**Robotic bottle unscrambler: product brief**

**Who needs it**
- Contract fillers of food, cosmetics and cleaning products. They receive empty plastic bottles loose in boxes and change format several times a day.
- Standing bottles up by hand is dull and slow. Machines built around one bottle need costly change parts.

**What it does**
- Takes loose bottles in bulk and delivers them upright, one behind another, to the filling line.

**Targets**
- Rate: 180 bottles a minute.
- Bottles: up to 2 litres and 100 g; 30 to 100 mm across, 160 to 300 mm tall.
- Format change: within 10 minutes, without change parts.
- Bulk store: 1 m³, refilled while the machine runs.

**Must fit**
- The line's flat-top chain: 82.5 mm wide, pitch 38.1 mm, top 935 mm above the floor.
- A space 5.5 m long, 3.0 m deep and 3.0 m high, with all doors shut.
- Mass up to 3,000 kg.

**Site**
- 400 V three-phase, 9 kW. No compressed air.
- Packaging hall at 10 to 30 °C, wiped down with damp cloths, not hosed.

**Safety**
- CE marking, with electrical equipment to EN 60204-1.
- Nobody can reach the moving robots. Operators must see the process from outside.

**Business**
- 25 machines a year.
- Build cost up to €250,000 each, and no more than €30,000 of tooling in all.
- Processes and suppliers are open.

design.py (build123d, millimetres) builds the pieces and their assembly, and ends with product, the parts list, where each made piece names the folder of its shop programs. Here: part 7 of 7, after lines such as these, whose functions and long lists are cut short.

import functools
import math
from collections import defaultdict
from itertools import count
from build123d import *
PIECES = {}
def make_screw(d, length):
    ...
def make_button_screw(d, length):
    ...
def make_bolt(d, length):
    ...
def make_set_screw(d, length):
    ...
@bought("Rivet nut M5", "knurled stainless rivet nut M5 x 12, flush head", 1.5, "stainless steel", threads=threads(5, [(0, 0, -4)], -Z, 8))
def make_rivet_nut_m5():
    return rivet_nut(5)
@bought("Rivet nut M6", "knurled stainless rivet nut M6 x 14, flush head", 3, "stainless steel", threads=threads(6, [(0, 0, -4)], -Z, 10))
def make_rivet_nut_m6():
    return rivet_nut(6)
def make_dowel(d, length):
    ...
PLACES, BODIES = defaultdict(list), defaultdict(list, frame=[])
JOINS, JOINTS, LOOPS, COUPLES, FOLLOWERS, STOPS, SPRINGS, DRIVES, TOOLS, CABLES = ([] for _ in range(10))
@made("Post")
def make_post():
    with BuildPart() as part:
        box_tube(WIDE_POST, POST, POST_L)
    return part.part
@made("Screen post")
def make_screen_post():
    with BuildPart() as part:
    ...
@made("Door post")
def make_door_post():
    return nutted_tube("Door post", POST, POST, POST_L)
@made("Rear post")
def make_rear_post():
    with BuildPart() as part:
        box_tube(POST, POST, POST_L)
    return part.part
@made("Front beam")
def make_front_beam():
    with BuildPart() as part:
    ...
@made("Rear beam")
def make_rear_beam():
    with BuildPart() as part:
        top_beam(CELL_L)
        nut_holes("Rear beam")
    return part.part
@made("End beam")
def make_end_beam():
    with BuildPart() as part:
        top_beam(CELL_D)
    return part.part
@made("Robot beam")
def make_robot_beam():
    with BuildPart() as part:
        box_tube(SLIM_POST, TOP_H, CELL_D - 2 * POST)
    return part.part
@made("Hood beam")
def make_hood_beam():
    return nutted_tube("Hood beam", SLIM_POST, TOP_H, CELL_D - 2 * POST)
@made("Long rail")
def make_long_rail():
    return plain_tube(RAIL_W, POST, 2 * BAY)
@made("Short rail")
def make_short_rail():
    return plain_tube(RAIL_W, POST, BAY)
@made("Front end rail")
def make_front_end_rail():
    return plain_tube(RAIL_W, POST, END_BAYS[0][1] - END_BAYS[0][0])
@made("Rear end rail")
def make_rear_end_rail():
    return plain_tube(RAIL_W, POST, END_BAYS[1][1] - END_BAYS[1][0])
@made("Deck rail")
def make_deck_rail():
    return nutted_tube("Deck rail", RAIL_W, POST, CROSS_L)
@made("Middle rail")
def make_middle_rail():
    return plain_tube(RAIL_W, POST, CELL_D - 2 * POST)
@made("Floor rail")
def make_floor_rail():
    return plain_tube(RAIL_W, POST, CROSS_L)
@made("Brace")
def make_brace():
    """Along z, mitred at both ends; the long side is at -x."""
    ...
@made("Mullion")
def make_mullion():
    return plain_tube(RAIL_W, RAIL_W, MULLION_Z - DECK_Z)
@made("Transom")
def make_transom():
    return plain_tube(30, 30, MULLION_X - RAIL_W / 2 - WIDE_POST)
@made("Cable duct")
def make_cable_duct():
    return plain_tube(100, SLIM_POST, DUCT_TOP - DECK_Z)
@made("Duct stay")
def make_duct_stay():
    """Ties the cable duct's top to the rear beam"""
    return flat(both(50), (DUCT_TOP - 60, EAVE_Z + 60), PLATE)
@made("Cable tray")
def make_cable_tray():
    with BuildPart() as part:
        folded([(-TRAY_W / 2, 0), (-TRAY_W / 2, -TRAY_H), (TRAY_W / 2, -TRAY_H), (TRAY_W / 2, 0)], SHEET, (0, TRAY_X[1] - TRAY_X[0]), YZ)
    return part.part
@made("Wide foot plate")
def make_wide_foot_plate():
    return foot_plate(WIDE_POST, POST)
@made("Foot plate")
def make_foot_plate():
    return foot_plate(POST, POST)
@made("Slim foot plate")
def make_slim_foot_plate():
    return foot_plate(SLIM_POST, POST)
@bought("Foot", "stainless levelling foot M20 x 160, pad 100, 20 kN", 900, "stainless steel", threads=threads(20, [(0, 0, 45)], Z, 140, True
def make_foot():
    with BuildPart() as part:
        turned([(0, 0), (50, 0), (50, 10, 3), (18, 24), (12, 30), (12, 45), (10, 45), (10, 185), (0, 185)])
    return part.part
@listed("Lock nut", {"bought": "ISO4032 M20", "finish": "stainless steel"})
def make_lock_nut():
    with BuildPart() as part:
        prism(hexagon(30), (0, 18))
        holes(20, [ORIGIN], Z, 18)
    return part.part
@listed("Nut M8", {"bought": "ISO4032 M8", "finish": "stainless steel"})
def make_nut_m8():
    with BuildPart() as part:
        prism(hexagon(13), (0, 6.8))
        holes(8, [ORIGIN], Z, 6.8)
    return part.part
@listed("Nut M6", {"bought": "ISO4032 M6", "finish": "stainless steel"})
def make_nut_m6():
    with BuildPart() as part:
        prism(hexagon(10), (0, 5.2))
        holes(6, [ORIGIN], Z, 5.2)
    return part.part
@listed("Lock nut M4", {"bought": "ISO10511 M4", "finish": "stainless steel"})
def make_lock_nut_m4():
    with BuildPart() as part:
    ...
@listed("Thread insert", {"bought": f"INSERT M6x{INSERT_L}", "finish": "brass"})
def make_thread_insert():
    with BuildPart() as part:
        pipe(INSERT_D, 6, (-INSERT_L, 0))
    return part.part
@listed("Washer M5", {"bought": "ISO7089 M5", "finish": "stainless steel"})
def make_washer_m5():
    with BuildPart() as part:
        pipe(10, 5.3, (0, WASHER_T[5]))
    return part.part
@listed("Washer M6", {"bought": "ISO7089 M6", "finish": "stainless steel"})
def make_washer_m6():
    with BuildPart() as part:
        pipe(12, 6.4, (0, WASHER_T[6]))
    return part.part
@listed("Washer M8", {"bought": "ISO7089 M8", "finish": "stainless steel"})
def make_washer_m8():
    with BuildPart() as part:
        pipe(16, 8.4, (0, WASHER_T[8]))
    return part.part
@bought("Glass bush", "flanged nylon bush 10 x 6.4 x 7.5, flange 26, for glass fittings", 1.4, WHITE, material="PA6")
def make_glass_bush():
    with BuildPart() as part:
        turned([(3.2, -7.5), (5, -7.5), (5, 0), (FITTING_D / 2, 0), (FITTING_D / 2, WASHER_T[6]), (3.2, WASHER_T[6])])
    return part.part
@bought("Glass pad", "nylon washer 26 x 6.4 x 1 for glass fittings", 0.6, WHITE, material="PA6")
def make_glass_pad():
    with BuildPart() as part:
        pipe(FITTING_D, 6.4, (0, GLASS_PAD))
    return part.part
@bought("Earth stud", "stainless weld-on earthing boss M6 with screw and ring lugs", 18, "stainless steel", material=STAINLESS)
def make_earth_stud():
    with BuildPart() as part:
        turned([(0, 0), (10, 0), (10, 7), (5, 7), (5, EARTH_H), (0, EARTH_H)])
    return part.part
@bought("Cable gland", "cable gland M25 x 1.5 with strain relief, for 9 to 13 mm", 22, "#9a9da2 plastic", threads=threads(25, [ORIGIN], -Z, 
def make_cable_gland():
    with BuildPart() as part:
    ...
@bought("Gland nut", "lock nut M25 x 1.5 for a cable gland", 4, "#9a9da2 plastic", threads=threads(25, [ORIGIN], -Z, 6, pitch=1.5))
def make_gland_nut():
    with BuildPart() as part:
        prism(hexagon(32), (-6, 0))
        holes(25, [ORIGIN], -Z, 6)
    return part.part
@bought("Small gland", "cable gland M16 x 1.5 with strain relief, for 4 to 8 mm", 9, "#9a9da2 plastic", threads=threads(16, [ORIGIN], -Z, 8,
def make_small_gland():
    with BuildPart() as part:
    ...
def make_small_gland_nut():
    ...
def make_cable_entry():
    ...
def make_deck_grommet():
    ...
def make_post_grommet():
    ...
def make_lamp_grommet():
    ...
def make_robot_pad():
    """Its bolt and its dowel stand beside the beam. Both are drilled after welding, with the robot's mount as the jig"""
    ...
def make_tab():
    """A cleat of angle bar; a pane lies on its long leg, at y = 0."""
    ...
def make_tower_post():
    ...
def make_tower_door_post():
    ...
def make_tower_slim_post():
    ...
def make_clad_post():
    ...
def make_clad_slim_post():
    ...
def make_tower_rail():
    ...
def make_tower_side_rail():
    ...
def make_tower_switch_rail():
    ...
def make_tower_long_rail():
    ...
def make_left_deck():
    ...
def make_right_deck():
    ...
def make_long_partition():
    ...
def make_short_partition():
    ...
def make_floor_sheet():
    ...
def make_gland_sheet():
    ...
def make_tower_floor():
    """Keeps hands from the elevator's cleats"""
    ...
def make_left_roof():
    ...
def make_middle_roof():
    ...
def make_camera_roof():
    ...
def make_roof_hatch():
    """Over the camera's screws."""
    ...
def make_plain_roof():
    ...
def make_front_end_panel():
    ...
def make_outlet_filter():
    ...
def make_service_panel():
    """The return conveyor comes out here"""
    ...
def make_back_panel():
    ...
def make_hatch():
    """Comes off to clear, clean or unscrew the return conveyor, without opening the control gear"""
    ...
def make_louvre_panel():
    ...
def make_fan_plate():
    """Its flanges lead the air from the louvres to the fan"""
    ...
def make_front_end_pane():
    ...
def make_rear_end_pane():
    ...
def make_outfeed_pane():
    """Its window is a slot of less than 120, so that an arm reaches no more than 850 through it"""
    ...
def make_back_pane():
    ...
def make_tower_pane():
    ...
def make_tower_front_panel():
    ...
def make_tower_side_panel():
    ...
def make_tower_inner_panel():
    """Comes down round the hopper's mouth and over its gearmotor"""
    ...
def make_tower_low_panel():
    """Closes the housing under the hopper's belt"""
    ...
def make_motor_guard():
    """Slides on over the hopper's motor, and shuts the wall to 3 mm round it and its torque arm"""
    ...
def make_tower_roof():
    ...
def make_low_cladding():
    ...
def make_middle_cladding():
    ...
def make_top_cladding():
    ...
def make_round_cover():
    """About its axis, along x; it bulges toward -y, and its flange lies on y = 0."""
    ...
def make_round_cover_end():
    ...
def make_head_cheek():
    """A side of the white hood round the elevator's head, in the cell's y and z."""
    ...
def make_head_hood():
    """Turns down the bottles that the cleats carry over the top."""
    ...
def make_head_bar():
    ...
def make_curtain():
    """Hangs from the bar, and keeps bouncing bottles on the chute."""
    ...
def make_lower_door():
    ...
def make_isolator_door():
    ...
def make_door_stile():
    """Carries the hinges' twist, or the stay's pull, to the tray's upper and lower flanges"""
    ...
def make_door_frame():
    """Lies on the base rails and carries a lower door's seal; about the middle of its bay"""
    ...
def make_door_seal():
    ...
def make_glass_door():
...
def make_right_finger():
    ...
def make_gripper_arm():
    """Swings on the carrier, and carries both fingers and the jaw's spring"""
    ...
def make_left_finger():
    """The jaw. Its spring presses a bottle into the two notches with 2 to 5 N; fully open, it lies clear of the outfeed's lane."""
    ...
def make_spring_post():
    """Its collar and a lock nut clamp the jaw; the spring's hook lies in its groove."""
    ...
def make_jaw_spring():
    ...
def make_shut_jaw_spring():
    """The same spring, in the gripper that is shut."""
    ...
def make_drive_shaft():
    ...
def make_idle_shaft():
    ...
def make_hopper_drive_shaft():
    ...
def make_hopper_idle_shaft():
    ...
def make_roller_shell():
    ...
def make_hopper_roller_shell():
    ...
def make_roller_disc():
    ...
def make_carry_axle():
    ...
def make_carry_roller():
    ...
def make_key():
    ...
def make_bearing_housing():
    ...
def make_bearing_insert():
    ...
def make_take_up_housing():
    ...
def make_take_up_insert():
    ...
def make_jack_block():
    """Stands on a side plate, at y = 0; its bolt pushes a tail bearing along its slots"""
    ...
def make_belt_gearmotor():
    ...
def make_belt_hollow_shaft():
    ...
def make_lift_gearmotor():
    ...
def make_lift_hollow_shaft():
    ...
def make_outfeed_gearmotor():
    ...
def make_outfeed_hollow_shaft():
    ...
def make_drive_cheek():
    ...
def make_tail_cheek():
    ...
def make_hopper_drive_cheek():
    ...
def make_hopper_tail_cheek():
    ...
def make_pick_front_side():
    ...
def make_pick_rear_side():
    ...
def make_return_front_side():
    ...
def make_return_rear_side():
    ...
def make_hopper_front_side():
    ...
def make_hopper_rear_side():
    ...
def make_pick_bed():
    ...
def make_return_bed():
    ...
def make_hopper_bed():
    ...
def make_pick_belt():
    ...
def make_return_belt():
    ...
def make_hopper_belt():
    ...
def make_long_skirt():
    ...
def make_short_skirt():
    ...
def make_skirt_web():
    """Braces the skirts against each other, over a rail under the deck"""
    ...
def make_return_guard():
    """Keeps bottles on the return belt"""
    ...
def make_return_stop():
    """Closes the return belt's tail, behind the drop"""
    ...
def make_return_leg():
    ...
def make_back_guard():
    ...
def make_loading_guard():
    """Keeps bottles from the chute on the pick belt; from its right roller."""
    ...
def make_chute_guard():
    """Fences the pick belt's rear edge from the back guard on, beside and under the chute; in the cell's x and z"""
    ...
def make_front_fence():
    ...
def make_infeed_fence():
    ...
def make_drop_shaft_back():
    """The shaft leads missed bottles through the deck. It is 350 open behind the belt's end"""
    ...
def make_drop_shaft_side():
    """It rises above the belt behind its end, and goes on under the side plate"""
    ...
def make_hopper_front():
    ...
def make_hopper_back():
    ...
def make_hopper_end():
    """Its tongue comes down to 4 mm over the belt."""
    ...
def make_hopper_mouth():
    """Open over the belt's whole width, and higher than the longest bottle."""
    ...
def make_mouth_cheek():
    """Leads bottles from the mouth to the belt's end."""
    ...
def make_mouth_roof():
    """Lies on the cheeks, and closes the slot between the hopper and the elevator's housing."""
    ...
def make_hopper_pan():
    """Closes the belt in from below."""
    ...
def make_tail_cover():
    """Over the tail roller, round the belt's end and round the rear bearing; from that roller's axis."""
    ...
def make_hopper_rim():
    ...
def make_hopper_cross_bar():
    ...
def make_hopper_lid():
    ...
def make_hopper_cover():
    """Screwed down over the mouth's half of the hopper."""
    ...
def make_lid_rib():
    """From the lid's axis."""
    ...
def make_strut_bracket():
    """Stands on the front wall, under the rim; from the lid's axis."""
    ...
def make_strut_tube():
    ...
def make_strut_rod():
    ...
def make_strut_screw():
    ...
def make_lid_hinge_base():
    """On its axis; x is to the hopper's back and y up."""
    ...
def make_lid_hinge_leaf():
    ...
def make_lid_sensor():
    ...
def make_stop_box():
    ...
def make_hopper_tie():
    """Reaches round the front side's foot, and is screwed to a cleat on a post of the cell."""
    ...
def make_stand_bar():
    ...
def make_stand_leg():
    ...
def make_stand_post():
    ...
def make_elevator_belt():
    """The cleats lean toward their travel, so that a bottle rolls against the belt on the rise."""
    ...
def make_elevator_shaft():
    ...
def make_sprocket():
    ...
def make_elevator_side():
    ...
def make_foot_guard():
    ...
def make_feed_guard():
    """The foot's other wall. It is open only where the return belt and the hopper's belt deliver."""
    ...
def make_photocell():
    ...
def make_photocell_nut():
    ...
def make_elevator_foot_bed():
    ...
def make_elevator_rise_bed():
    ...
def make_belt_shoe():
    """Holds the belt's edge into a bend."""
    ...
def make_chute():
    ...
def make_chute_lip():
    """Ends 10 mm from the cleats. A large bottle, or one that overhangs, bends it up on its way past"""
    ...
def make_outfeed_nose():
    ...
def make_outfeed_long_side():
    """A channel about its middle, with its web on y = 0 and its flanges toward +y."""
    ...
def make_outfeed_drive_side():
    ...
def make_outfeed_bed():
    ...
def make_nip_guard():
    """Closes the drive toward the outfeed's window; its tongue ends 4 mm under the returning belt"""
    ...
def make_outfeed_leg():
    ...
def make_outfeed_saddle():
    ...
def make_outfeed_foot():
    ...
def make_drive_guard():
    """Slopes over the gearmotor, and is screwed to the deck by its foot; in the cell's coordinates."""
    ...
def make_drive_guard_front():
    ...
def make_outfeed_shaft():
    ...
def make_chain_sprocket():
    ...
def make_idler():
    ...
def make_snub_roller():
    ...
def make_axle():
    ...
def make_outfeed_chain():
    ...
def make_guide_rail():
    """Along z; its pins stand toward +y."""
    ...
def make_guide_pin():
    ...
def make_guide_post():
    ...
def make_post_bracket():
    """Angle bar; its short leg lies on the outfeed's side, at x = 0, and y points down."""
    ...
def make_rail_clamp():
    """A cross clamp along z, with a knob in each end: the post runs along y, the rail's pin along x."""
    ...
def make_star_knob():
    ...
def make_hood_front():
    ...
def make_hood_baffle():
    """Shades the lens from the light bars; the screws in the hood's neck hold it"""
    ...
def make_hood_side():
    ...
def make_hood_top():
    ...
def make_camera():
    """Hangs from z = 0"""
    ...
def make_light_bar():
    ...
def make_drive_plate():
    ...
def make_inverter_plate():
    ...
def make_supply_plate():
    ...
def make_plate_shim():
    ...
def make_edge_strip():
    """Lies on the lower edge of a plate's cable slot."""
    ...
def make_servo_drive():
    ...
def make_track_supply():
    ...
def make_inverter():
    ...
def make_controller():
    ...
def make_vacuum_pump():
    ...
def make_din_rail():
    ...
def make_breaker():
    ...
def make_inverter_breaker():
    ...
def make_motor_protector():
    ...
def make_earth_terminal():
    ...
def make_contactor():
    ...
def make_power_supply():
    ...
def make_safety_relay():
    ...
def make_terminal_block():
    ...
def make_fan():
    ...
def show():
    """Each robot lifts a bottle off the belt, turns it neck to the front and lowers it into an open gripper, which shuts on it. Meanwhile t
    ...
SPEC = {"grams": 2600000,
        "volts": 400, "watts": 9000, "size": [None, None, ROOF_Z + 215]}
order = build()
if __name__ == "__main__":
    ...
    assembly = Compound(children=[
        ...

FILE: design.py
        *[at * make_small_gland_nut() for at in PLACES["Small gland nut"]],  # Small gland nut
        *[at * make_cable_entry() for at in PLACES["Cable entry"]],  # Cable entry
        *[at * make_deck_grommet() for at in PLACES["Deck grommet"]],  # Deck grommet
        *[at * make_post_grommet() for at in PLACES["Post grommet"]],  # Post grommet
        *[at * make_lamp_grommet() for at in PLACES["Lamp grommet"]],  # Lamp grommet
        *[at * make_robot_pad() for at in PLACES["Robot pad"]],  # Robot pad
        *[at * make_tab() for at in PLACES["Tab"]],  # Tab
        *[at * make_tower_post() for at in PLACES["Tower post"]],  # Tower post
        *[at * make_tower_door_post() for at in PLACES["Tower door post"]],  # Tower door post
        *[at * make_tower_slim_post() for at in PLACES["Tower slim post"]],  # Tower slim post
        *[at * make_clad_post() for at in PLACES["Clad post"]],  # Clad post
        *[at * make_clad_slim_post() for at in PLACES["Clad slim post"]],  # Clad slim post
        *[at * make_tower_rail() for at in PLACES["Tower rail"]],  # Tower rail
        *[at * make_tower_side_rail() for at in PLACES["Tower side rail"]],  # Tower side rail
        *[at * make_tower_switch_rail() for at in PLACES["Tower switch rail"]],  # Tower switch rail
        *[at * make_tower_long_rail() for at in PLACES["Tower long rail"]],  # Tower long rail
        *[at * make_left_deck() for at in PLACES["Left deck"]],  # Left deck
        *[at * make_right_deck() for at in PLACES["Right deck"]],  # Right deck
        *[at * make_long_partition() for at in PLACES["Long partition"]],  # Long partition
        *[at * make_short_partition() for at in PLACES["Short partition"]],  # Short partition
        *[at * make_floor_sheet() for at in PLACES["Floor sheet"]],  # Floor sheet
        *[at * make_gland_sheet() for at in PLACES["Gland sheet"]],  # Gland sheet
        *[at * make_tower_floor() for at in PLACES["Tower floor"]],  # Tower floor
        *[at * make_left_roof() for at in PLACES["Left roof"]],  # Left roof
        *[at * make_middle_roof() for at in PLACES["Middle roof"]],  # Middle roof
        *[at * make_camera_roof() for at in PLACES["Camera roof"]],  # Camera roof
        *[at * make_roof_hatch() for at in PLACES["Roof hatch"]],  # Roof hatch
        *[at * make_plain_roof() for at in PLACES["Plain roof"]],  # Plain roof
        *[at * make_front_end_panel() for at in PLACES["Front end panel"]],  # Front end panel
        *[at * make_outlet_filter() for at in PLACES["Outlet filter"]],  # Outlet filter
        *[at * make_service_panel() for at in PLACES["Service panel"]],  # Service panel
        *[at * make_back_panel() for at in PLACES["Back panel"]],  # Back panel
        *[at * make_hatch() for at in PLACES["Hatch"]],  # Hatch
        *[at * make_louvre_panel() for at in PLACES["Louvre panel"]],  # Louvre panel
        *[at * make_fan_plate() for at in PLACES["Fan plate"]],  # Fan plate
        *[at * make_front_end_pane() for at in PLACES["Front end pane"]],  # Front end pane
        *[at * make_rear_end_pane() for at in PLACES["Rear end pane"]],  # Rear end pane
        *[at * make_outfeed_pane() for at in PLACES["Outfeed pane"]],  # Outfeed pane
        *[at * make_back_pane() for at in PLACES["Back pane"]],  # Back pane
        *[at * make_tower_pane() for at in PLACES["Tower pane"]],  # Tower pane
        *[at * make_tower_front_panel() for at in PLACES["Tower front panel"]],  # Tower front panel
        *[at * make_tower_side_panel() for at in PLACES["Tower side panel"]],  # Tower side panel
        *[at * make_tower_inner_panel() for at in PLACES["Tower inner panel"]],  # Tower inner panel
        *[at * make_tower_low_panel() for at in PLACES["Tower low panel"]],  # Tower low panel
        *[at * make_motor_guard() for at in PLACES["Motor guard"]],  # Motor guard
        *[at * make_tower_roof() for at in PLACES["Tower roof"]],  # Tower roof
        *[at * make_low_cladding() for at in PLACES["Low cladding"]],  # Low cladding
        *[at * make_middle_cladding() for at in PLACES["Middle cladding"]],  # Middle cladding
        *[at * make_top_cladding() for at in PLACES["Top cladding"]],  # Top cladding
        *[at * make_round_cover() for at in PLACES["Round cover"]],  # Round cover
        *[at * make_round_cover_end() for at in PLACES["Round cover end"]],  # Round cover end
        *[at * make_head_cheek() for at in PLACES["Head cheek"]],  # Head cheek
        *[at * make_head_hood() for at in PLACES["Head hood"]],  # Head hood
        *[at * make_head_bar() for at in PLACES["Head bar"]],  # Head bar
        *[at * make_curtain() for at in PLACES["Curtain"]],  # Curtain
        *[at * make_lower_door() for at in PLACES["Lower door"]],  # Lower door
        *[at * make_isolator_door() for at in PLACES["Isolator door"]],  # Isolator door
        *[at * make_door_stile() for at in PLACES["Door stile"]],  # Door stile
        *[at * make_door_frame() for at in PLACES["Door frame"]],  # Door frame
        *[at * make_door_seal() for at in PLACES["Door seal"]],  # Door seal
        *[at * make_glass_door() for at in PLACES["Glass door"]],  # Glass door
        *[at * make_right_glass_door() for at in PLACES["Right glass door"]],  # Right glass door
        *[at * make_tower_glass_door() for at in PLACES["Tower glass door"]],  # Tower glass door
        *[at * make_long_handle() for at in PLACES["Long handle"]],  # Long handle
        *[at * make_handle() for at in PLACES["Handle"]],  # Handle
        *[at * make_short_handle() for at in PLACES["Short handle"]],  # Short handle
        *[at * make_hinge_base() for at in PLACES["Hinge base"]],  # Hinge base
        *[at * make_hinge_leaf() for at in PLACES["Hinge leaf"]],  # Hinge leaf
        *[at * make_glass_hinge_base() for at in PLACES["Glass hinge base"]],  # Glass hinge base
        *[at * make_glass_hinge_leaf() for at in PLACES["Glass hinge leaf"]],  # Glass hinge leaf
        *[at * make_stay_track() for at in PLACES["Stay track"]],  # Stay track
        *[at * make_stay_arm() for at in PLACES["Stay arm"]],  # Stay arm
        *[at * make_stay_shoe() for at in PLACES["Stay shoe"]],  # Stay shoe
        *[at * make_stay_bush() for at in PLACES["Stay bush"]],  # Stay bush
        *[at * make_latch() for at in PLACES["Latch"]],  # Latch
        *[at * make_latch_core() for at in PLACES["Latch core"]],  # Latch core
        *[at * make_latch_tongue() for at in PLACES["Latch tongue"]],  # Latch tongue
        *[at * make_latch_nut() for at in PLACES["Latch nut"]],  # Latch nut
        *[at * make_door_switch() for at in PLACES["Door switch"]],  # Door switch
        *[at * make_switch_target() for at in PLACES["Switch target"]],  # Switch target
        *[at * make_door_magnet() for at in PLACES["Door magnet"]],  # Door magnet
        *[at * make_armature() for at in PLACES["Armature"]],  # Armature
        *[at * make_isolator() for at in PLACES["Isolator"]],  # Isolator
        *[at * make_isolator_shaft() for at in PLACES["Isolator shaft"]],  # Isolator shaft
        *[at * make_door_coupling() for at in PLACES["Door coupling"]],  # Door coupling
        *[at * make_isolator_plate() for at in PLACES["Isolator plate"]],  # Isolator plate
        *[at * make_isolator_knob() for at in PLACES["Isolator knob"]],  # Isolator knob
        *[at * make_screen_arm() for at in PLACES["Screen arm"]],  # Screen arm
        *[at * make_arm_socket() for at in PLACES["Arm socket"]],  # Arm socket
        *[at * make_screen_case() for at in PLACES["Screen case"]],  # Screen case
        *[at * make_screen_bezel() for at in PLACES["Screen bezel"]],  # Screen bezel
        *[at * make_screen_glass() for at in PLACES["Screen glass"]],  # Screen glass
        *[at * make_stop_button() for at in PLACES["Stop button"]],  # Stop button
        *[at * make_screen_keys() for at in PLACES["Screen keys"]],  # Screen keys
        *[at * make_lamp_foot() for at in PLACES["Lamp foot"]],  # Lamp foot
        *[at * make_green_lamp() for at in PLACES["Green lamp"]],  # Green lamp
        *[at * make_red_lamp() for at in PLACES["Red lamp"]],  # Red lamp
        *[at * make_lobe_cover() for at in PLACES["Lobe cover"]],  # Lobe cover
        *[at * make_lobe_end() for at in PLACES["Lobe end"]],  # Lobe end
        *[at * make_lobe_frame() for at in PLACES["Lobe frame"]],  # Lobe frame
        *[at * make_robot_base() for at in PLACES["Robot base"]],  # Robot base
        *[at * make_robot_mount() for at in PLACES["Robot mount"]],  # Robot mount
        *[at * make_shoulder_gearbox() for at in PLACES["Shoulder gearbox"]],  # Shoulder gearbox
        *[at * make_shoulder_output() for at in PLACES["Shoulder output"]],  # Shoulder output
        *[at * make_shoulder_input() for at in PLACES["Shoulder input"]],  # Shoulder input
        *[at * make_shoulder_motor() for at in PLACES["Shoulder motor"]],  # Shoulder motor
        *[at * make_shoulder_rotor() for at in PLACES["Shoulder rotor"]],  # Shoulder rotor
        *[at * make_tool_gearbox() for at in PLACES["Tool gearbox"]],  # Tool gearbox
        *[at * make_tool_output() for at in PLACES["Tool output"]],  # Tool output
        *[at * make_tool_input() for at in PLACES["Tool input"]],  # Tool input
        *[at * make_tool_motor() for at in PLACES["Tool motor"]],  # Tool motor
        *[at * make_tool_rotor() for at in PLACES["Tool rotor"]],  # Tool rotor
        *[at * make_upper_arm() for at in PLACES["Upper arm"]],  # Upper arm
        *[at * make_ball_stud() for at in PLACES["Ball stud"]],  # Ball stud
        *[at * make_ball_cup() for at in PLACES["Ball cup"]],  # Ball cup
        *[at * make_rod_end() for at in PLACES["Rod end"]],  # Rod end
        *[at * make_spring_eye() for at in PLACES["Spring eye"]],  # Spring eye
        *[at * make_forearm_tube() for at in PLACES["Forearm tube"]],  # Forearm tube
        *[at * make_rod_spring() for at in PLACES["Rod spring"]],  # Rod spring
        *[at * make_platform() for at in PLACES["Platform"]],  # Platform
        *[at * make_spindle_bearing_outer() for at in PLACES["Spindle bearing outer"]],  # Spindle bearing outer
        *[at * make_spindle_bearing_inner() for at in PLACES["Spindle bearing inner"]],  # Spindle bearing inner
        *[at * make_bearing_spacer() for at in PLACES["Bearing spacer"]],  # Bearing spacer
        *[at * make_shaft_seal() for at in PLACES["Shaft seal"]],  # Shaft seal
        *[at * make_spindle() for at in PLACES["Spindle"]],  # Spindle
        *[at * make_yoke() for at in PLACES["Yoke"]],  # Yoke
        *[at * make_cross() for at in PLACES["Cross"]],  # Cross
        *[at * make_sleeve_plug() for at in PLACES["Sleeve plug"]],  # Sleeve plug
        *[at * make_sleeve_tube() for at in PLACES["Sleeve tube"]],  # Sleeve tube
        *[at * make_sleeve_bush() for at in PLACES["Sleeve bush"]],  # Sleeve bush
        *[at * make_shaft_bar() for at in PLACES["Shaft bar"]],  # Shaft bar
        *[at * make_port_insert() for at in PLACES["Port insert"]],  # Port insert
        *[at * make_tool_seal() for at in PLACES["Tool seal"]],  # Tool seal
        *[at * make_suction_tool() for at in PLACES["Suction tool"]],  # Suction tool
        *[at * make_suction_cup() for at in PLACES["Suction cup"]],  # Suction cup
        *[at * make_hose_fitting() for at in PLACES["Hose fitting"]],  # Hose fitting
        *[at * make_brake_board() for at in PLACES["Brake board"]],  # Brake board
        *[at * make_brake_release() for at in PLACES["Brake release"]],  # Brake release
        *[at * make_arm_buffer() for at in PLACES["Arm buffer"]],  # Arm buffer
        *[at * make_board_spacer() for at in PLACES["Board spacer"]],  # Board spacer
        *[at * make_straight_module() for at in PLACES["Straight module"]],  # Straight module
        *[at * make_curved_module() for at in PLACES["Curved module"]],  # Curved module
        *[at * make_track_beam() for at in PLACES["Track beam"]],  # Track beam
        *[at * make_pedestal() for at in PLACES["Pedestal"]],  # Pedestal
        *[at * make_pedestal_foot() for at in PLACES["Pedestal foot"]],  # Pedestal foot
        *[at * make_cam_spacer() for at in PLACES["Cam spacer"]],  # Cam spacer
        *[at * make_cam() for at in PLACES["Cam"]],  # Cam
        *[at * make_cam_end() for at in PLACES["Cam end"]],  # Cam end
        *[at * make_left_cam_end() for at in PLACES["Left cam end"]],  # Left cam end
        *[at * make_track_cover() for at in PLACES["Track cover"]],  # Track cover
        *[at * make_end_guard() for at in PLACES["End guard"]],  # End guard
        *[at * make_carrier() for at in PLACES["Carrier"]],  # Carrier
        *[at * make_opener() for at in PLACES["Opener"]],  # Opener
        *[at * make_magnet_plate() for at in PLACES["Magnet plate"]],  # Magnet plate
        *[at * make_guide_roller() for at in PLACES["Guide roller"]],  # Guide roller

        *[at * make_eccentric_roller() for at in PLACES["Eccentric roller"]],  # Eccentric roller
        *[at * make_support_roller() for at in PLACES["Support roller"]],  # Support roller
        *[at * make_cam_roller() for at in PLACES["Cam roller"]],  # Cam roller
        *[at * make_pivot_bush() for at in PLACES["Pivot bush"]],  # Pivot bush
        *[at * make_pivot_axle() for at in PLACES["Pivot axle"]],  # Pivot axle
        *[at * make_axle_clip() for at in PLACES["Axle clip"]],  # Axle clip
        *[at * make_plunger() for at in PLACES["Plunger"]],  # Plunger
        *[at * make_pivot_screw() for at in PLACES["Pivot screw"]],  # Pivot screw
        *[at * make_right_finger() for at in PLACES["Right finger"]],  # Right finger
        *[at * make_gripper_arm() for at in PLACES["Gripper arm"]],  # Gripper arm
        *[at * make_left_finger() for at in PLACES["Left finger"]],  # Left finger
        *[at * make_spring_post() for at in PLACES["Spring post"]],  # Spring post
        *[at * make_jaw_spring() for at in PLACES["Jaw spring"]],  # Jaw spring
        *[at * make_shut_jaw_spring() for at in PLACES["Shut jaw spring"]],  # Shut jaw spring
        *[at * make_drive_shaft() for at in PLACES["Drive shaft"]],  # Drive shaft
        *[at * make_idle_shaft() for at in PLACES["Idle shaft"]],  # Idle shaft
        *[at * make_hopper_drive_shaft() for at in PLACES["Hopper drive shaft"]],  # Hopper drive shaft
        *[at * make_hopper_idle_shaft() for at in PLACES["Hopper idle shaft"]],  # Hopper idle shaft
        *[at * make_roller_shell() for at in PLACES["Roller shell"]],  # Roller shell
        *[at * make_hopper_roller_shell() for at in PLACES["Hopper roller shell"]],  # Hopper roller shell
        *[at * make_roller_disc() for at in PLACES["Roller disc"]],  # Roller disc
        *[at * make_outfeed_shaft() for at in PLACES["Outfeed shaft"]],  # Outfeed shaft
        *[at * make_carry_axle() for at in PLACES["Carry axle"]],  # Carry axle
        *[at * make_carry_roller() for at in PLACES["Carry roller"]],  # Carry roller
        *[at * make_key() for at in PLACES["Key"]],  # Key
        *[at * make_bearing_housing() for at in PLACES["Bearing housing"]],  # Bearing housing
        *[at * make_bearing_insert() for at in PLACES["Bearing insert"]],  # Bearing insert
        *[at * make_take_up_housing() for at in PLACES["Take-up housing"]],  # Take-up housing
        *[at * make_take_up_insert() for at in PLACES["Take-up insert"]],  # Take-up insert
        *[at * make_jack_block() for at in PLACES["Jack block"]],  # Jack block
        *[at * make_belt_gearmotor() for at in PLACES["Belt gearmotor"]],  # Belt gearmotor
        *[at * make_belt_hollow_shaft() for at in PLACES["Belt hollow shaft"]],  # Belt hollow shaft
        *[at * make_lift_gearmotor() for at in PLACES["Lift gearmotor"]],  # Lift gearmotor
        *[at * make_lift_hollow_shaft() for at in PLACES["Lift hollow shaft"]],  # Lift hollow shaft
        *[at * make_outfeed_gearmotor() for at in PLACES["Outfeed gearmotor"]],  # Outfeed gearmotor
        *[at * make_outfeed_hollow_shaft() for at in PLACES["Outfeed hollow shaft"]],  # Outfeed hollow shaft
        *[at * make_pick_front_side() for at in PLACES["Pick front side"]],  # Pick front side
        *[at * make_pick_rear_side() for at in PLACES["Pick rear side"]],  # Pick rear side
        *[at * make_return_front_side() for at in PLACES["Return front side"]],  # Return front side
        *[at * make_return_rear_side() for at in PLACES["Return rear side"]],  # Return rear side
        *[at * make_hopper_front_side() for at in PLACES["Hopper front side"]],  # Hopper front side
        *[at * make_hopper_rear_side() for at in PLACES["Hopper rear side"]],  # Hopper rear side
        *[at * make_drive_cheek() for at in PLACES["Drive cheek"]],  # Drive cheek
        *[at * make_tail_cheek() for at in PLACES["Tail cheek"]],  # Tail cheek
        *[at * make_hopper_drive_cheek() for at in PLACES["Hopper drive cheek"]],  # Hopper drive cheek
        *[at * make_hopper_tail_cheek() for at in PLACES["Hopper tail cheek"]],  # Hopper tail cheek
        *[at * make_pick_bed() for at in PLACES["Pick bed"]],  # Pick bed
        *[at * make_return_bed() for at in PLACES["Return bed"]],  # Return bed
        *[at * make_hopper_bed() for at in PLACES["Hopper bed"]],  # Hopper bed
        *[at * make_pick_belt() for at in PLACES["Pick belt"]],  # Pick belt
        *[at * make_return_belt() for at in PLACES["Return belt"]],  # Return belt
        *[at * make_hopper_belt() for at in PLACES["Hopper belt"]],  # Hopper belt
        *[at * make_long_skirt() for at in PLACES["Long skirt"]],  # Long skirt
        *[at * make_short_skirt() for at in PLACES["Short skirt"]],  # Short skirt
        *[at * make_skirt_web() for at in PLACES["Skirt web"]],  # Skirt web
        *[at * make_return_guard() for at in PLACES["Return guard"]],  # Return guard
        *[at * make_return_stop() for at in PLACES["Return stop"]],  # Return stop
        *[at * make_return_leg() for at in PLACES["Return leg"]],  # Return leg
        *[at * make_back_guard() for at in PLACES["Back guard"]],  # Back guard
        *[at * make_loading_guard() for at in PLACES["Loading guard"]],  # Loading guard
        *[at * make_chute_guard() for at in PLACES["Chute guard"]],  # Chute guard
        *[at * make_front_fence() for at in PLACES["Front fence"]],  # Front fence
        *[at * make_infeed_fence() for at in PLACES["Infeed fence"]],  # Infeed fence
        *[at * make_drop_shaft_back() for at in PLACES["Drop shaft back"]],  # Drop shaft back
        *[at * make_drop_shaft_side() for at in PLACES["Drop shaft side"]],  # Drop shaft side
        *[at * make_hopper_front() for at in PLACES["Hopper front"]],  # Hopper front
        *[at * make_hopper_back() for at in PLACES["Hopper back"]],  # Hopper back
        *[at * make_hopper_end() for at in PLACES["Hopper end"]],  # Hopper end
        *[at * make_hopper_mouth() for at in PLACES["Hopper mouth"]],  # Hopper mouth
        *[at * make_mouth_cheek() for at in PLACES["Mouth cheek"]],  # Mouth cheek
        *[at * make_mouth_roof() for at in PLACES["Mouth roof"]],  # Mouth roof
        *[at * make_hopper_pan() for at in PLACES["Hopper pan"]],  # Hopper pan
        *[at * make_tail_cover() for at in PLACES["Tail cover"]],  # Tail cover
        *[at * make_hopper_rim() for at in PLACES["Hopper rim"]],  # Hopper rim
        *[at * make_hopper_cross_bar() for at in PLACES["Hopper cross bar"]],  # Hopper cross bar
        *[at * make_hopper_lid() for at in PLACES["Hopper lid"]],  # Hopper lid
        *[at * make_hopper_cover() for at in PLACES["Hopper cover"]],  # Hopper cover
        *[at * make_lid_rib() for at in PLACES["Lid rib"]],  # Lid rib
        *[at * make_strut_bracket() for at in PLACES["Strut bracket"]],  # Strut bracket
        *[at * make_strut_tube() for at in PLACES["Strut tube"]],  # Strut tube
        *[at * make_strut_rod() for at in PLACES["Strut rod"]],  # Strut rod
        *[at * make_strut_screw() for at in PLACES["Strut screw"]],  # Strut screw
        *[at * make_lid_hinge_base() for at in PLACES["Lid hinge base"]],  # Lid hinge base
        *[at * make_lid_hinge_leaf() for at in PLACES["Lid hinge leaf"]],  # Lid hinge leaf
        *[at * make_lid_sensor() for at in PLACES["Lid sensor"]],  # Lid sensor
        *[at * make_stop_box() for at in PLACES["Stop box"]],  # Stop box
        *[at * make_hopper_tie() for at in PLACES["Hopper tie"]],  # Hopper tie
        *[at * make_stand_bar() for at in PLACES["Stand bar"]],  # Stand bar
        *[at * make_stand_leg() for at in PLACES["Stand leg"]],  # Stand leg
        *[at * make_stand_post() for at in PLACES["Stand post"]],  # Stand post
        *[at * make_elevator_belt() for at in PLACES["Elevator belt"]],  # Elevator belt
        *[at * make_elevator_shaft() for at in PLACES["Elevator shaft"]],  # Elevator shaft
        *[at * make_sprocket() for at in PLACES["Sprocket"]],  # Sprocket
        *[at * make_elevator_side() for at in PLACES["Elevator side"]],  # Elevator side
        *[at * make_foot_guard() for at in PLACES["Foot guard"]],  # Foot guard
        *[at * make_feed_guard() for at in PLACES["Feed guard"]],  # Feed guard
        *[at * make_photocell() for at in PLACES["Photocell"]],  # Photocell
        *[at * make_photocell_nut() for at in PLACES["Photocell nut"]],  # Photocell nut
        *[at * make_elevator_foot_bed() for at in PLACES["Elevator foot bed"]],  # Elevator foot bed
        *[at * make_elevator_rise_bed() for at in PLACES["Elevator rise bed"]],  # Elevator rise bed
        *[at * make_belt_shoe() for at in PLACES["Belt shoe"]],  # Belt shoe
        *[at * make_chute() for at in PLACES["Chute"]],  # Chute
        *[at * make_chute_lip() for at in PLACES["Chute lip"]],  # Chute lip
        *[at * make_outfeed_long_side() for at in PLACES["Outfeed long side"]],  # Outfeed long side
        *[at * make_outfeed_drive_side() for at in PLACES["Outfeed drive side"]],  # Outfeed drive side
        *[at * make_outfeed_bed() for at in PLACES["Outfeed bed"]],  # Outfeed bed
        *[at * make_nip_guard() for at in PLACES["Nip guard"]],  # Nip guard
        *[at * make_outfeed_leg() for at in PLACES["Outfeed leg"]],  # Outfeed leg
        *[at * make_idler() for at in PLACES["Idler"]],  # Idler
        *[at * make_snub_roller() for at in PLACES["Snub roller"]],  # Snub roller
        *[at * make_axle() for at in PLACES["Axle"]],  # Axle
        *[at * make_outfeed_chain() for at in PLACES["Outfeed chain"]],  # Outfeed chain
        *[at * make_chain_sprocket() for at in PLACES["Chain sprocket"]],  # Chain sprocket
        *[at * make_outfeed_nose() for at in PLACES["Outfeed nose"]],  # Outfeed nose
        *[at * make_outfeed_saddle() for at in PLACES["Outfeed saddle"]],  # Outfeed saddle
        *[at * make_outfeed_foot() for at in PLACES["Outfeed foot"]],  # Outfeed foot
        *[at * make_drive_guard() for at in PLACES["Drive guard"]],  # Drive guard
        *[at * make_drive_guard_front() for at in PLACES["Drive guard front"]],  # Drive guard front
        *[at * make_guide_rail() for at in PLACES["Guide rail"]],  # Guide rail
        *[at * make_guide_pin() for at in PLACES["Guide pin"]],  # Guide pin
        *[at * make_guide_post() for at in PLACES["Guide post"]],  # Guide post
        *[at * make_post_bracket() for at in PLACES["Post bracket"]],  # Post bracket
        *[at * make_rail_clamp() for at in PLACES["Rail clamp"]],  # Rail clamp
        *[at * make_star_knob() for at in PLACES["Star knob"]],  # Star knob
        *[at * make_hood_front() for at in PLACES["Hood front"]],  # Hood front
        *[at * make_hood_baffle() for at in PLACES["Hood baffle"]],  # Hood baffle
        *[at * make_hood_side() for at in PLACES["Hood side"]],  # Hood side
        *[at * make_hood_top() for at in PLACES["Hood top"]],  # Hood top
        *[at * make_camera() for at in PLACES["Camera"]],  # Camera
        *[at * make_light_bar() for at in PLACES["Light bar"]],  # Light bar
        *[at * make_drive_plate() for at in PLACES["Drive plate"]],  # Drive plate
        *[at * make_inverter_plate() for at in PLACES["Inverter plate"]],  # Inverter plate
        *[at * make_supply_plate() for at in PLACES["Supply plate"]],  # Supply plate
        *[at * make_plate_shim() for at in PLACES["Plate shim"]],  # Plate shim
        *[at * make_edge_strip() for at in PLACES["Edge strip"]],  # Edge strip
        *[at * make_servo_drive() for at in PLACES["Servo drive"]],  # Servo drive
        *[at * make_track_supply() for at in PLACES["Track supply"]],  # Track supply
        *[at * make_inverter() for at in PLACES["Inverter"]],  # Inverter
        *[at * make_controller() for at in PLACES["Controller"]],  # Controller
        *[at * make_vacuum_pump() for at in PLACES["Vacuum pump"]],  # Vacuum pump
        *[at * make_din_rail() for at in PLACES["DIN rail"]],  # DIN rail
        *[at * make_breaker() for at in PLACES["Breaker"]],  # Breaker
        *[at * make_inverter_breaker() for at in PLACES["Inverter breaker"]],  # Inverter breaker
        *[at * make_motor_protector() for at in PLACES["Motor protector"]],  # Motor protector
        *[at * make_earth_terminal() for at in PLACES["Earth terminal"]],  # Earth terminal
        *[at * make_contactor() for at in PLACES["Contactor"]],  # Contactor
        *[at * make_power_supply() for at in PLACES["Power supply"]],  # Power supply
        *[at * make_safety_relay() for at in PLACES["Safety relay"]],  # Safety relay
        *[at * make_terminal_block() for at in PLACES["Terminal block"]],  # Terminal block
        *[at * make_fan() for at in PLACES["Fan"]],  # Fan
        *[at * make_button_screw(8, 20) for at in PLACES["Button screw M8x20"]],  # Button screw M8x20
        *[at * make_button_screw(8, 16) for at in PLACES["Button screw M8x16"]],  # Button screw M8x16
        *[at * make_screw(8, 20) for at in PLACES["Screw M8x20"]],  # Screw M8x20
        *[at * make_set_screw(4, 5) for at in PLACES["Set screw M4x5"]],  # Set screw M4x5
        *[at * make_bolt(8, 90) for at in PLACES["Bolt M8x90"]],  # Bolt M8x90
        *[at * make_screw(8, 40) for at in PLACES["Screw M8x40"]],  # Screw M8x40
        *[at * make_button_screw(6, 10) for at in PLACES["Button screw M6x10"]],  # Button screw M6x10
        *[at * make_screw(6, 25) for at in PLACES["Screw M6x25"]],  # Screw M6x25
        *[at * make_dowel(6, 20) for at in PLACES["Dowel 6x20"]],  # Dowel 6x20
        *[at * make_screw(6, 30) for at in PLACES["Screw M6x30"]],  # Screw M6x30
        *[at * make_screw(6, 35) for at in PLACES["Screw M6x35"]],  # Screw M6x35
        *[at * make_screw(5, 16) for at in PLACES["Screw M5x16"]],  # Screw M5x16
        *[at * make_screw(5, 20) for at in PLACES["Screw M5x20"]],  # Screw M5x20
        *[at * make_screw(4, 16) for at in PLACES["Screw M4x16"]],  # Screw M4x16
        *[at * make_screw(4, 12) for at in PLACES["Screw M4x12"]],  # Screw M4x12
        *[at * make_dowel(6, 24) for at in PLACES["Dowel 6x24"]],  # Dowel 6x24
        *[at * make_dowel(5, 14) for at in PLACES["Dowel 5x14"]],  # Dowel 5x14
        *[at * make_screw(8, 25) for at in PLACES["Screw M8x25"]],  # Screw M8x25
        *[at * make_screw(3, 16) for at in PLACES["Screw M3x16"]],  # Screw M3x16
        *[at * make_dowel(4, 24) for at in PLACES["Dowel 4x24"]],  # Dowel 4x24
        *[at * make_dowel(5, 12) for at in PLACES["Dowel 5x12"]],  # Dowel 5x12
        *[at * make_screw(12, 35) for at in PLACES["Screw M12x35"]],  # Screw M12x35
        *[at * make_dowel(6, 30) for at in PLACES["Dowel 6x30"]],  # Dowel 6x30
        *[at * make_button_screw(6, 25) for at in PLACES["Button screw M6x25"]],  # Button screw M6x25
        *[at * make_set_screw(6, 12) for at in PLACES["Set screw M6x12"]],  # Set screw M6x12
        *[at * make_button_screw(6, 16) for at in PLACES["Button screw M6x16"]],  # Button screw M6x16
        *[at * make_screw(6, 16) for at in PLACES["Screw M6x16"]],  # Screw M6x16
        *[at * make_screw(4, 10) for at in PLACES["Screw M4x10"]],  # Screw M4x10
        *[at * make_button_screw(5, 12) for at in PLACES["Button screw M5x12"]],  # Button screw M5x12
        *[at * make_button_screw(5, 10) for at in PLACES["Button screw M5x10"]],  # Button screw M5x10
        *[at * make_screw(8, 30) for at in PLACES["Screw M8x30"]],  # Screw M8x30
        *[at * make_button_screw(8, 45) for at in PLACES["Button screw M8x45"]],  # Button screw M8x45
        *[at * make_bolt(8, 20) for at in PLACES["Bolt M8x20"]],  # Bolt M8x20
        *[at * make_dowel(6, 16) for at in PLACES["Dowel 6x16"]],  # Dowel 6x16
        *[at * make_screw(10, 16) for at in PLACES["Screw M10x16"]],  # Screw M10x16
        *[at * make_button_screw(6, 12) for at in PLACES["Button screw M6x12"]],  # Button screw M6x12
        *[at * make_screw(6, 20) for at in PLACES["Screw M6x20"]],  # Screw M6x20
        *[at * make_button_screw(6, 20) for at in PLACES["Button screw M6x20"]],  # Button screw M6x20
        *[at * make_button_screw(5, 16) for at in PLACES["Button screw M5x16"]],  # Button screw M5x16
        *[at * make_button_screw(6, 8) for at in PLACES["Button screw M6x8"]],  # Button screw M6x8
        *[at * make_set_screw(8, 12) for at in PLACES["Set screw M8x12"]],  # Set screw M8x12
        *[at * make_set_screw(8, 10) for at in PLACES["Set screw M8x10"]],  # Set screw M8x10
    ])

    product = {
        "name": "Robotic bottle unscrambler with two delta robots",
        "yearly": 25,
        "pieces": PIECES,
        "bodies": BODIES,
        "joins": JOINS,
        "joints": JOINTS,
        "stops": STOPS,
        "loops": LOOPS,
        "couples": COUPLES,
        "followers": FOLLOWERS,
        "springs": SPRINGS,
        "drives": DRIVES,
        "tools": TOOLS,
        # Rails. 400 V 3-phase 20 A: mains, isolator, breaker C20. Switched 400 V: two contactors in series, each with its coil and mirror contact on the safety relay.
        # 48 V 40 A: track supply, on switched 400 V. 24 V 20 A: power supply, straight off the breaker, in 2 x 4 mm2 to the terminal block and fused there; it also feeds the screen and the logic of all drives.
        # Shoulder motors (6, 9 A peak) and tool motors (2, 3 A peak) with their encoders: their robot's servo drive, one hybrid cable each.
        # Shoulder brakes (6, 24 V 0.4 A): the servo drive's brake output, or 24 V from the terminal block through the release button; the robot's brake board; a lead to each motor's plug.
        # Gear motors (5, 1.2 A) with brakes and encoders: an inverter each, one hybrid cable; the inverters take 6 A through their own breaker C10.
        # Vacuum pump (1.1 A): switched 400 V through the motor protector; its valves and switches: terminal block.
        # Bus: controller, five inverters, two servo drives; a spur each to the terminal block and the track. The pick belt's encoder is repeated from its inverter to the controller.
        # Track coils: a 48 V cable of 2 x 6 mm2 from the track supply. Camera and screen: a data cable each to the controller. Light bars, signal tower: terminal block.
        # Door switches (4) and stop buttons (screen, and two at the hopper): safety relay. It orders a stop, then drops safe torque off in all seven drives and both contactors.
        # Door magnets (4, 24 V 0.2 A): the safety relay's locking output, with the switches' locks; they let go once all stands still.
        # The hopper is a zone of its own. Its lid's sensor has its own input; while the lid is up, a second output holds the hopper's inverter at a safely limited 0.1 m/s, and the rest runs on.
        # The elevator is then 1300 from the opening, under the fixed cover.
        # Earth: the mains' core to the frame, and from there the earth terminal, the lower doors and the hopper; each motor by its own cable.
        "cables": CABLES,
        "tolerances": {"together": [["Robot base", "Robot mount"], ["Robot mount", "Robot pad"], ["Track beam", "Pedestal"]]},      # their dowel holes are reamed through both
        "order": order,
        "show": show(),
        "spec": SPEC,
    }
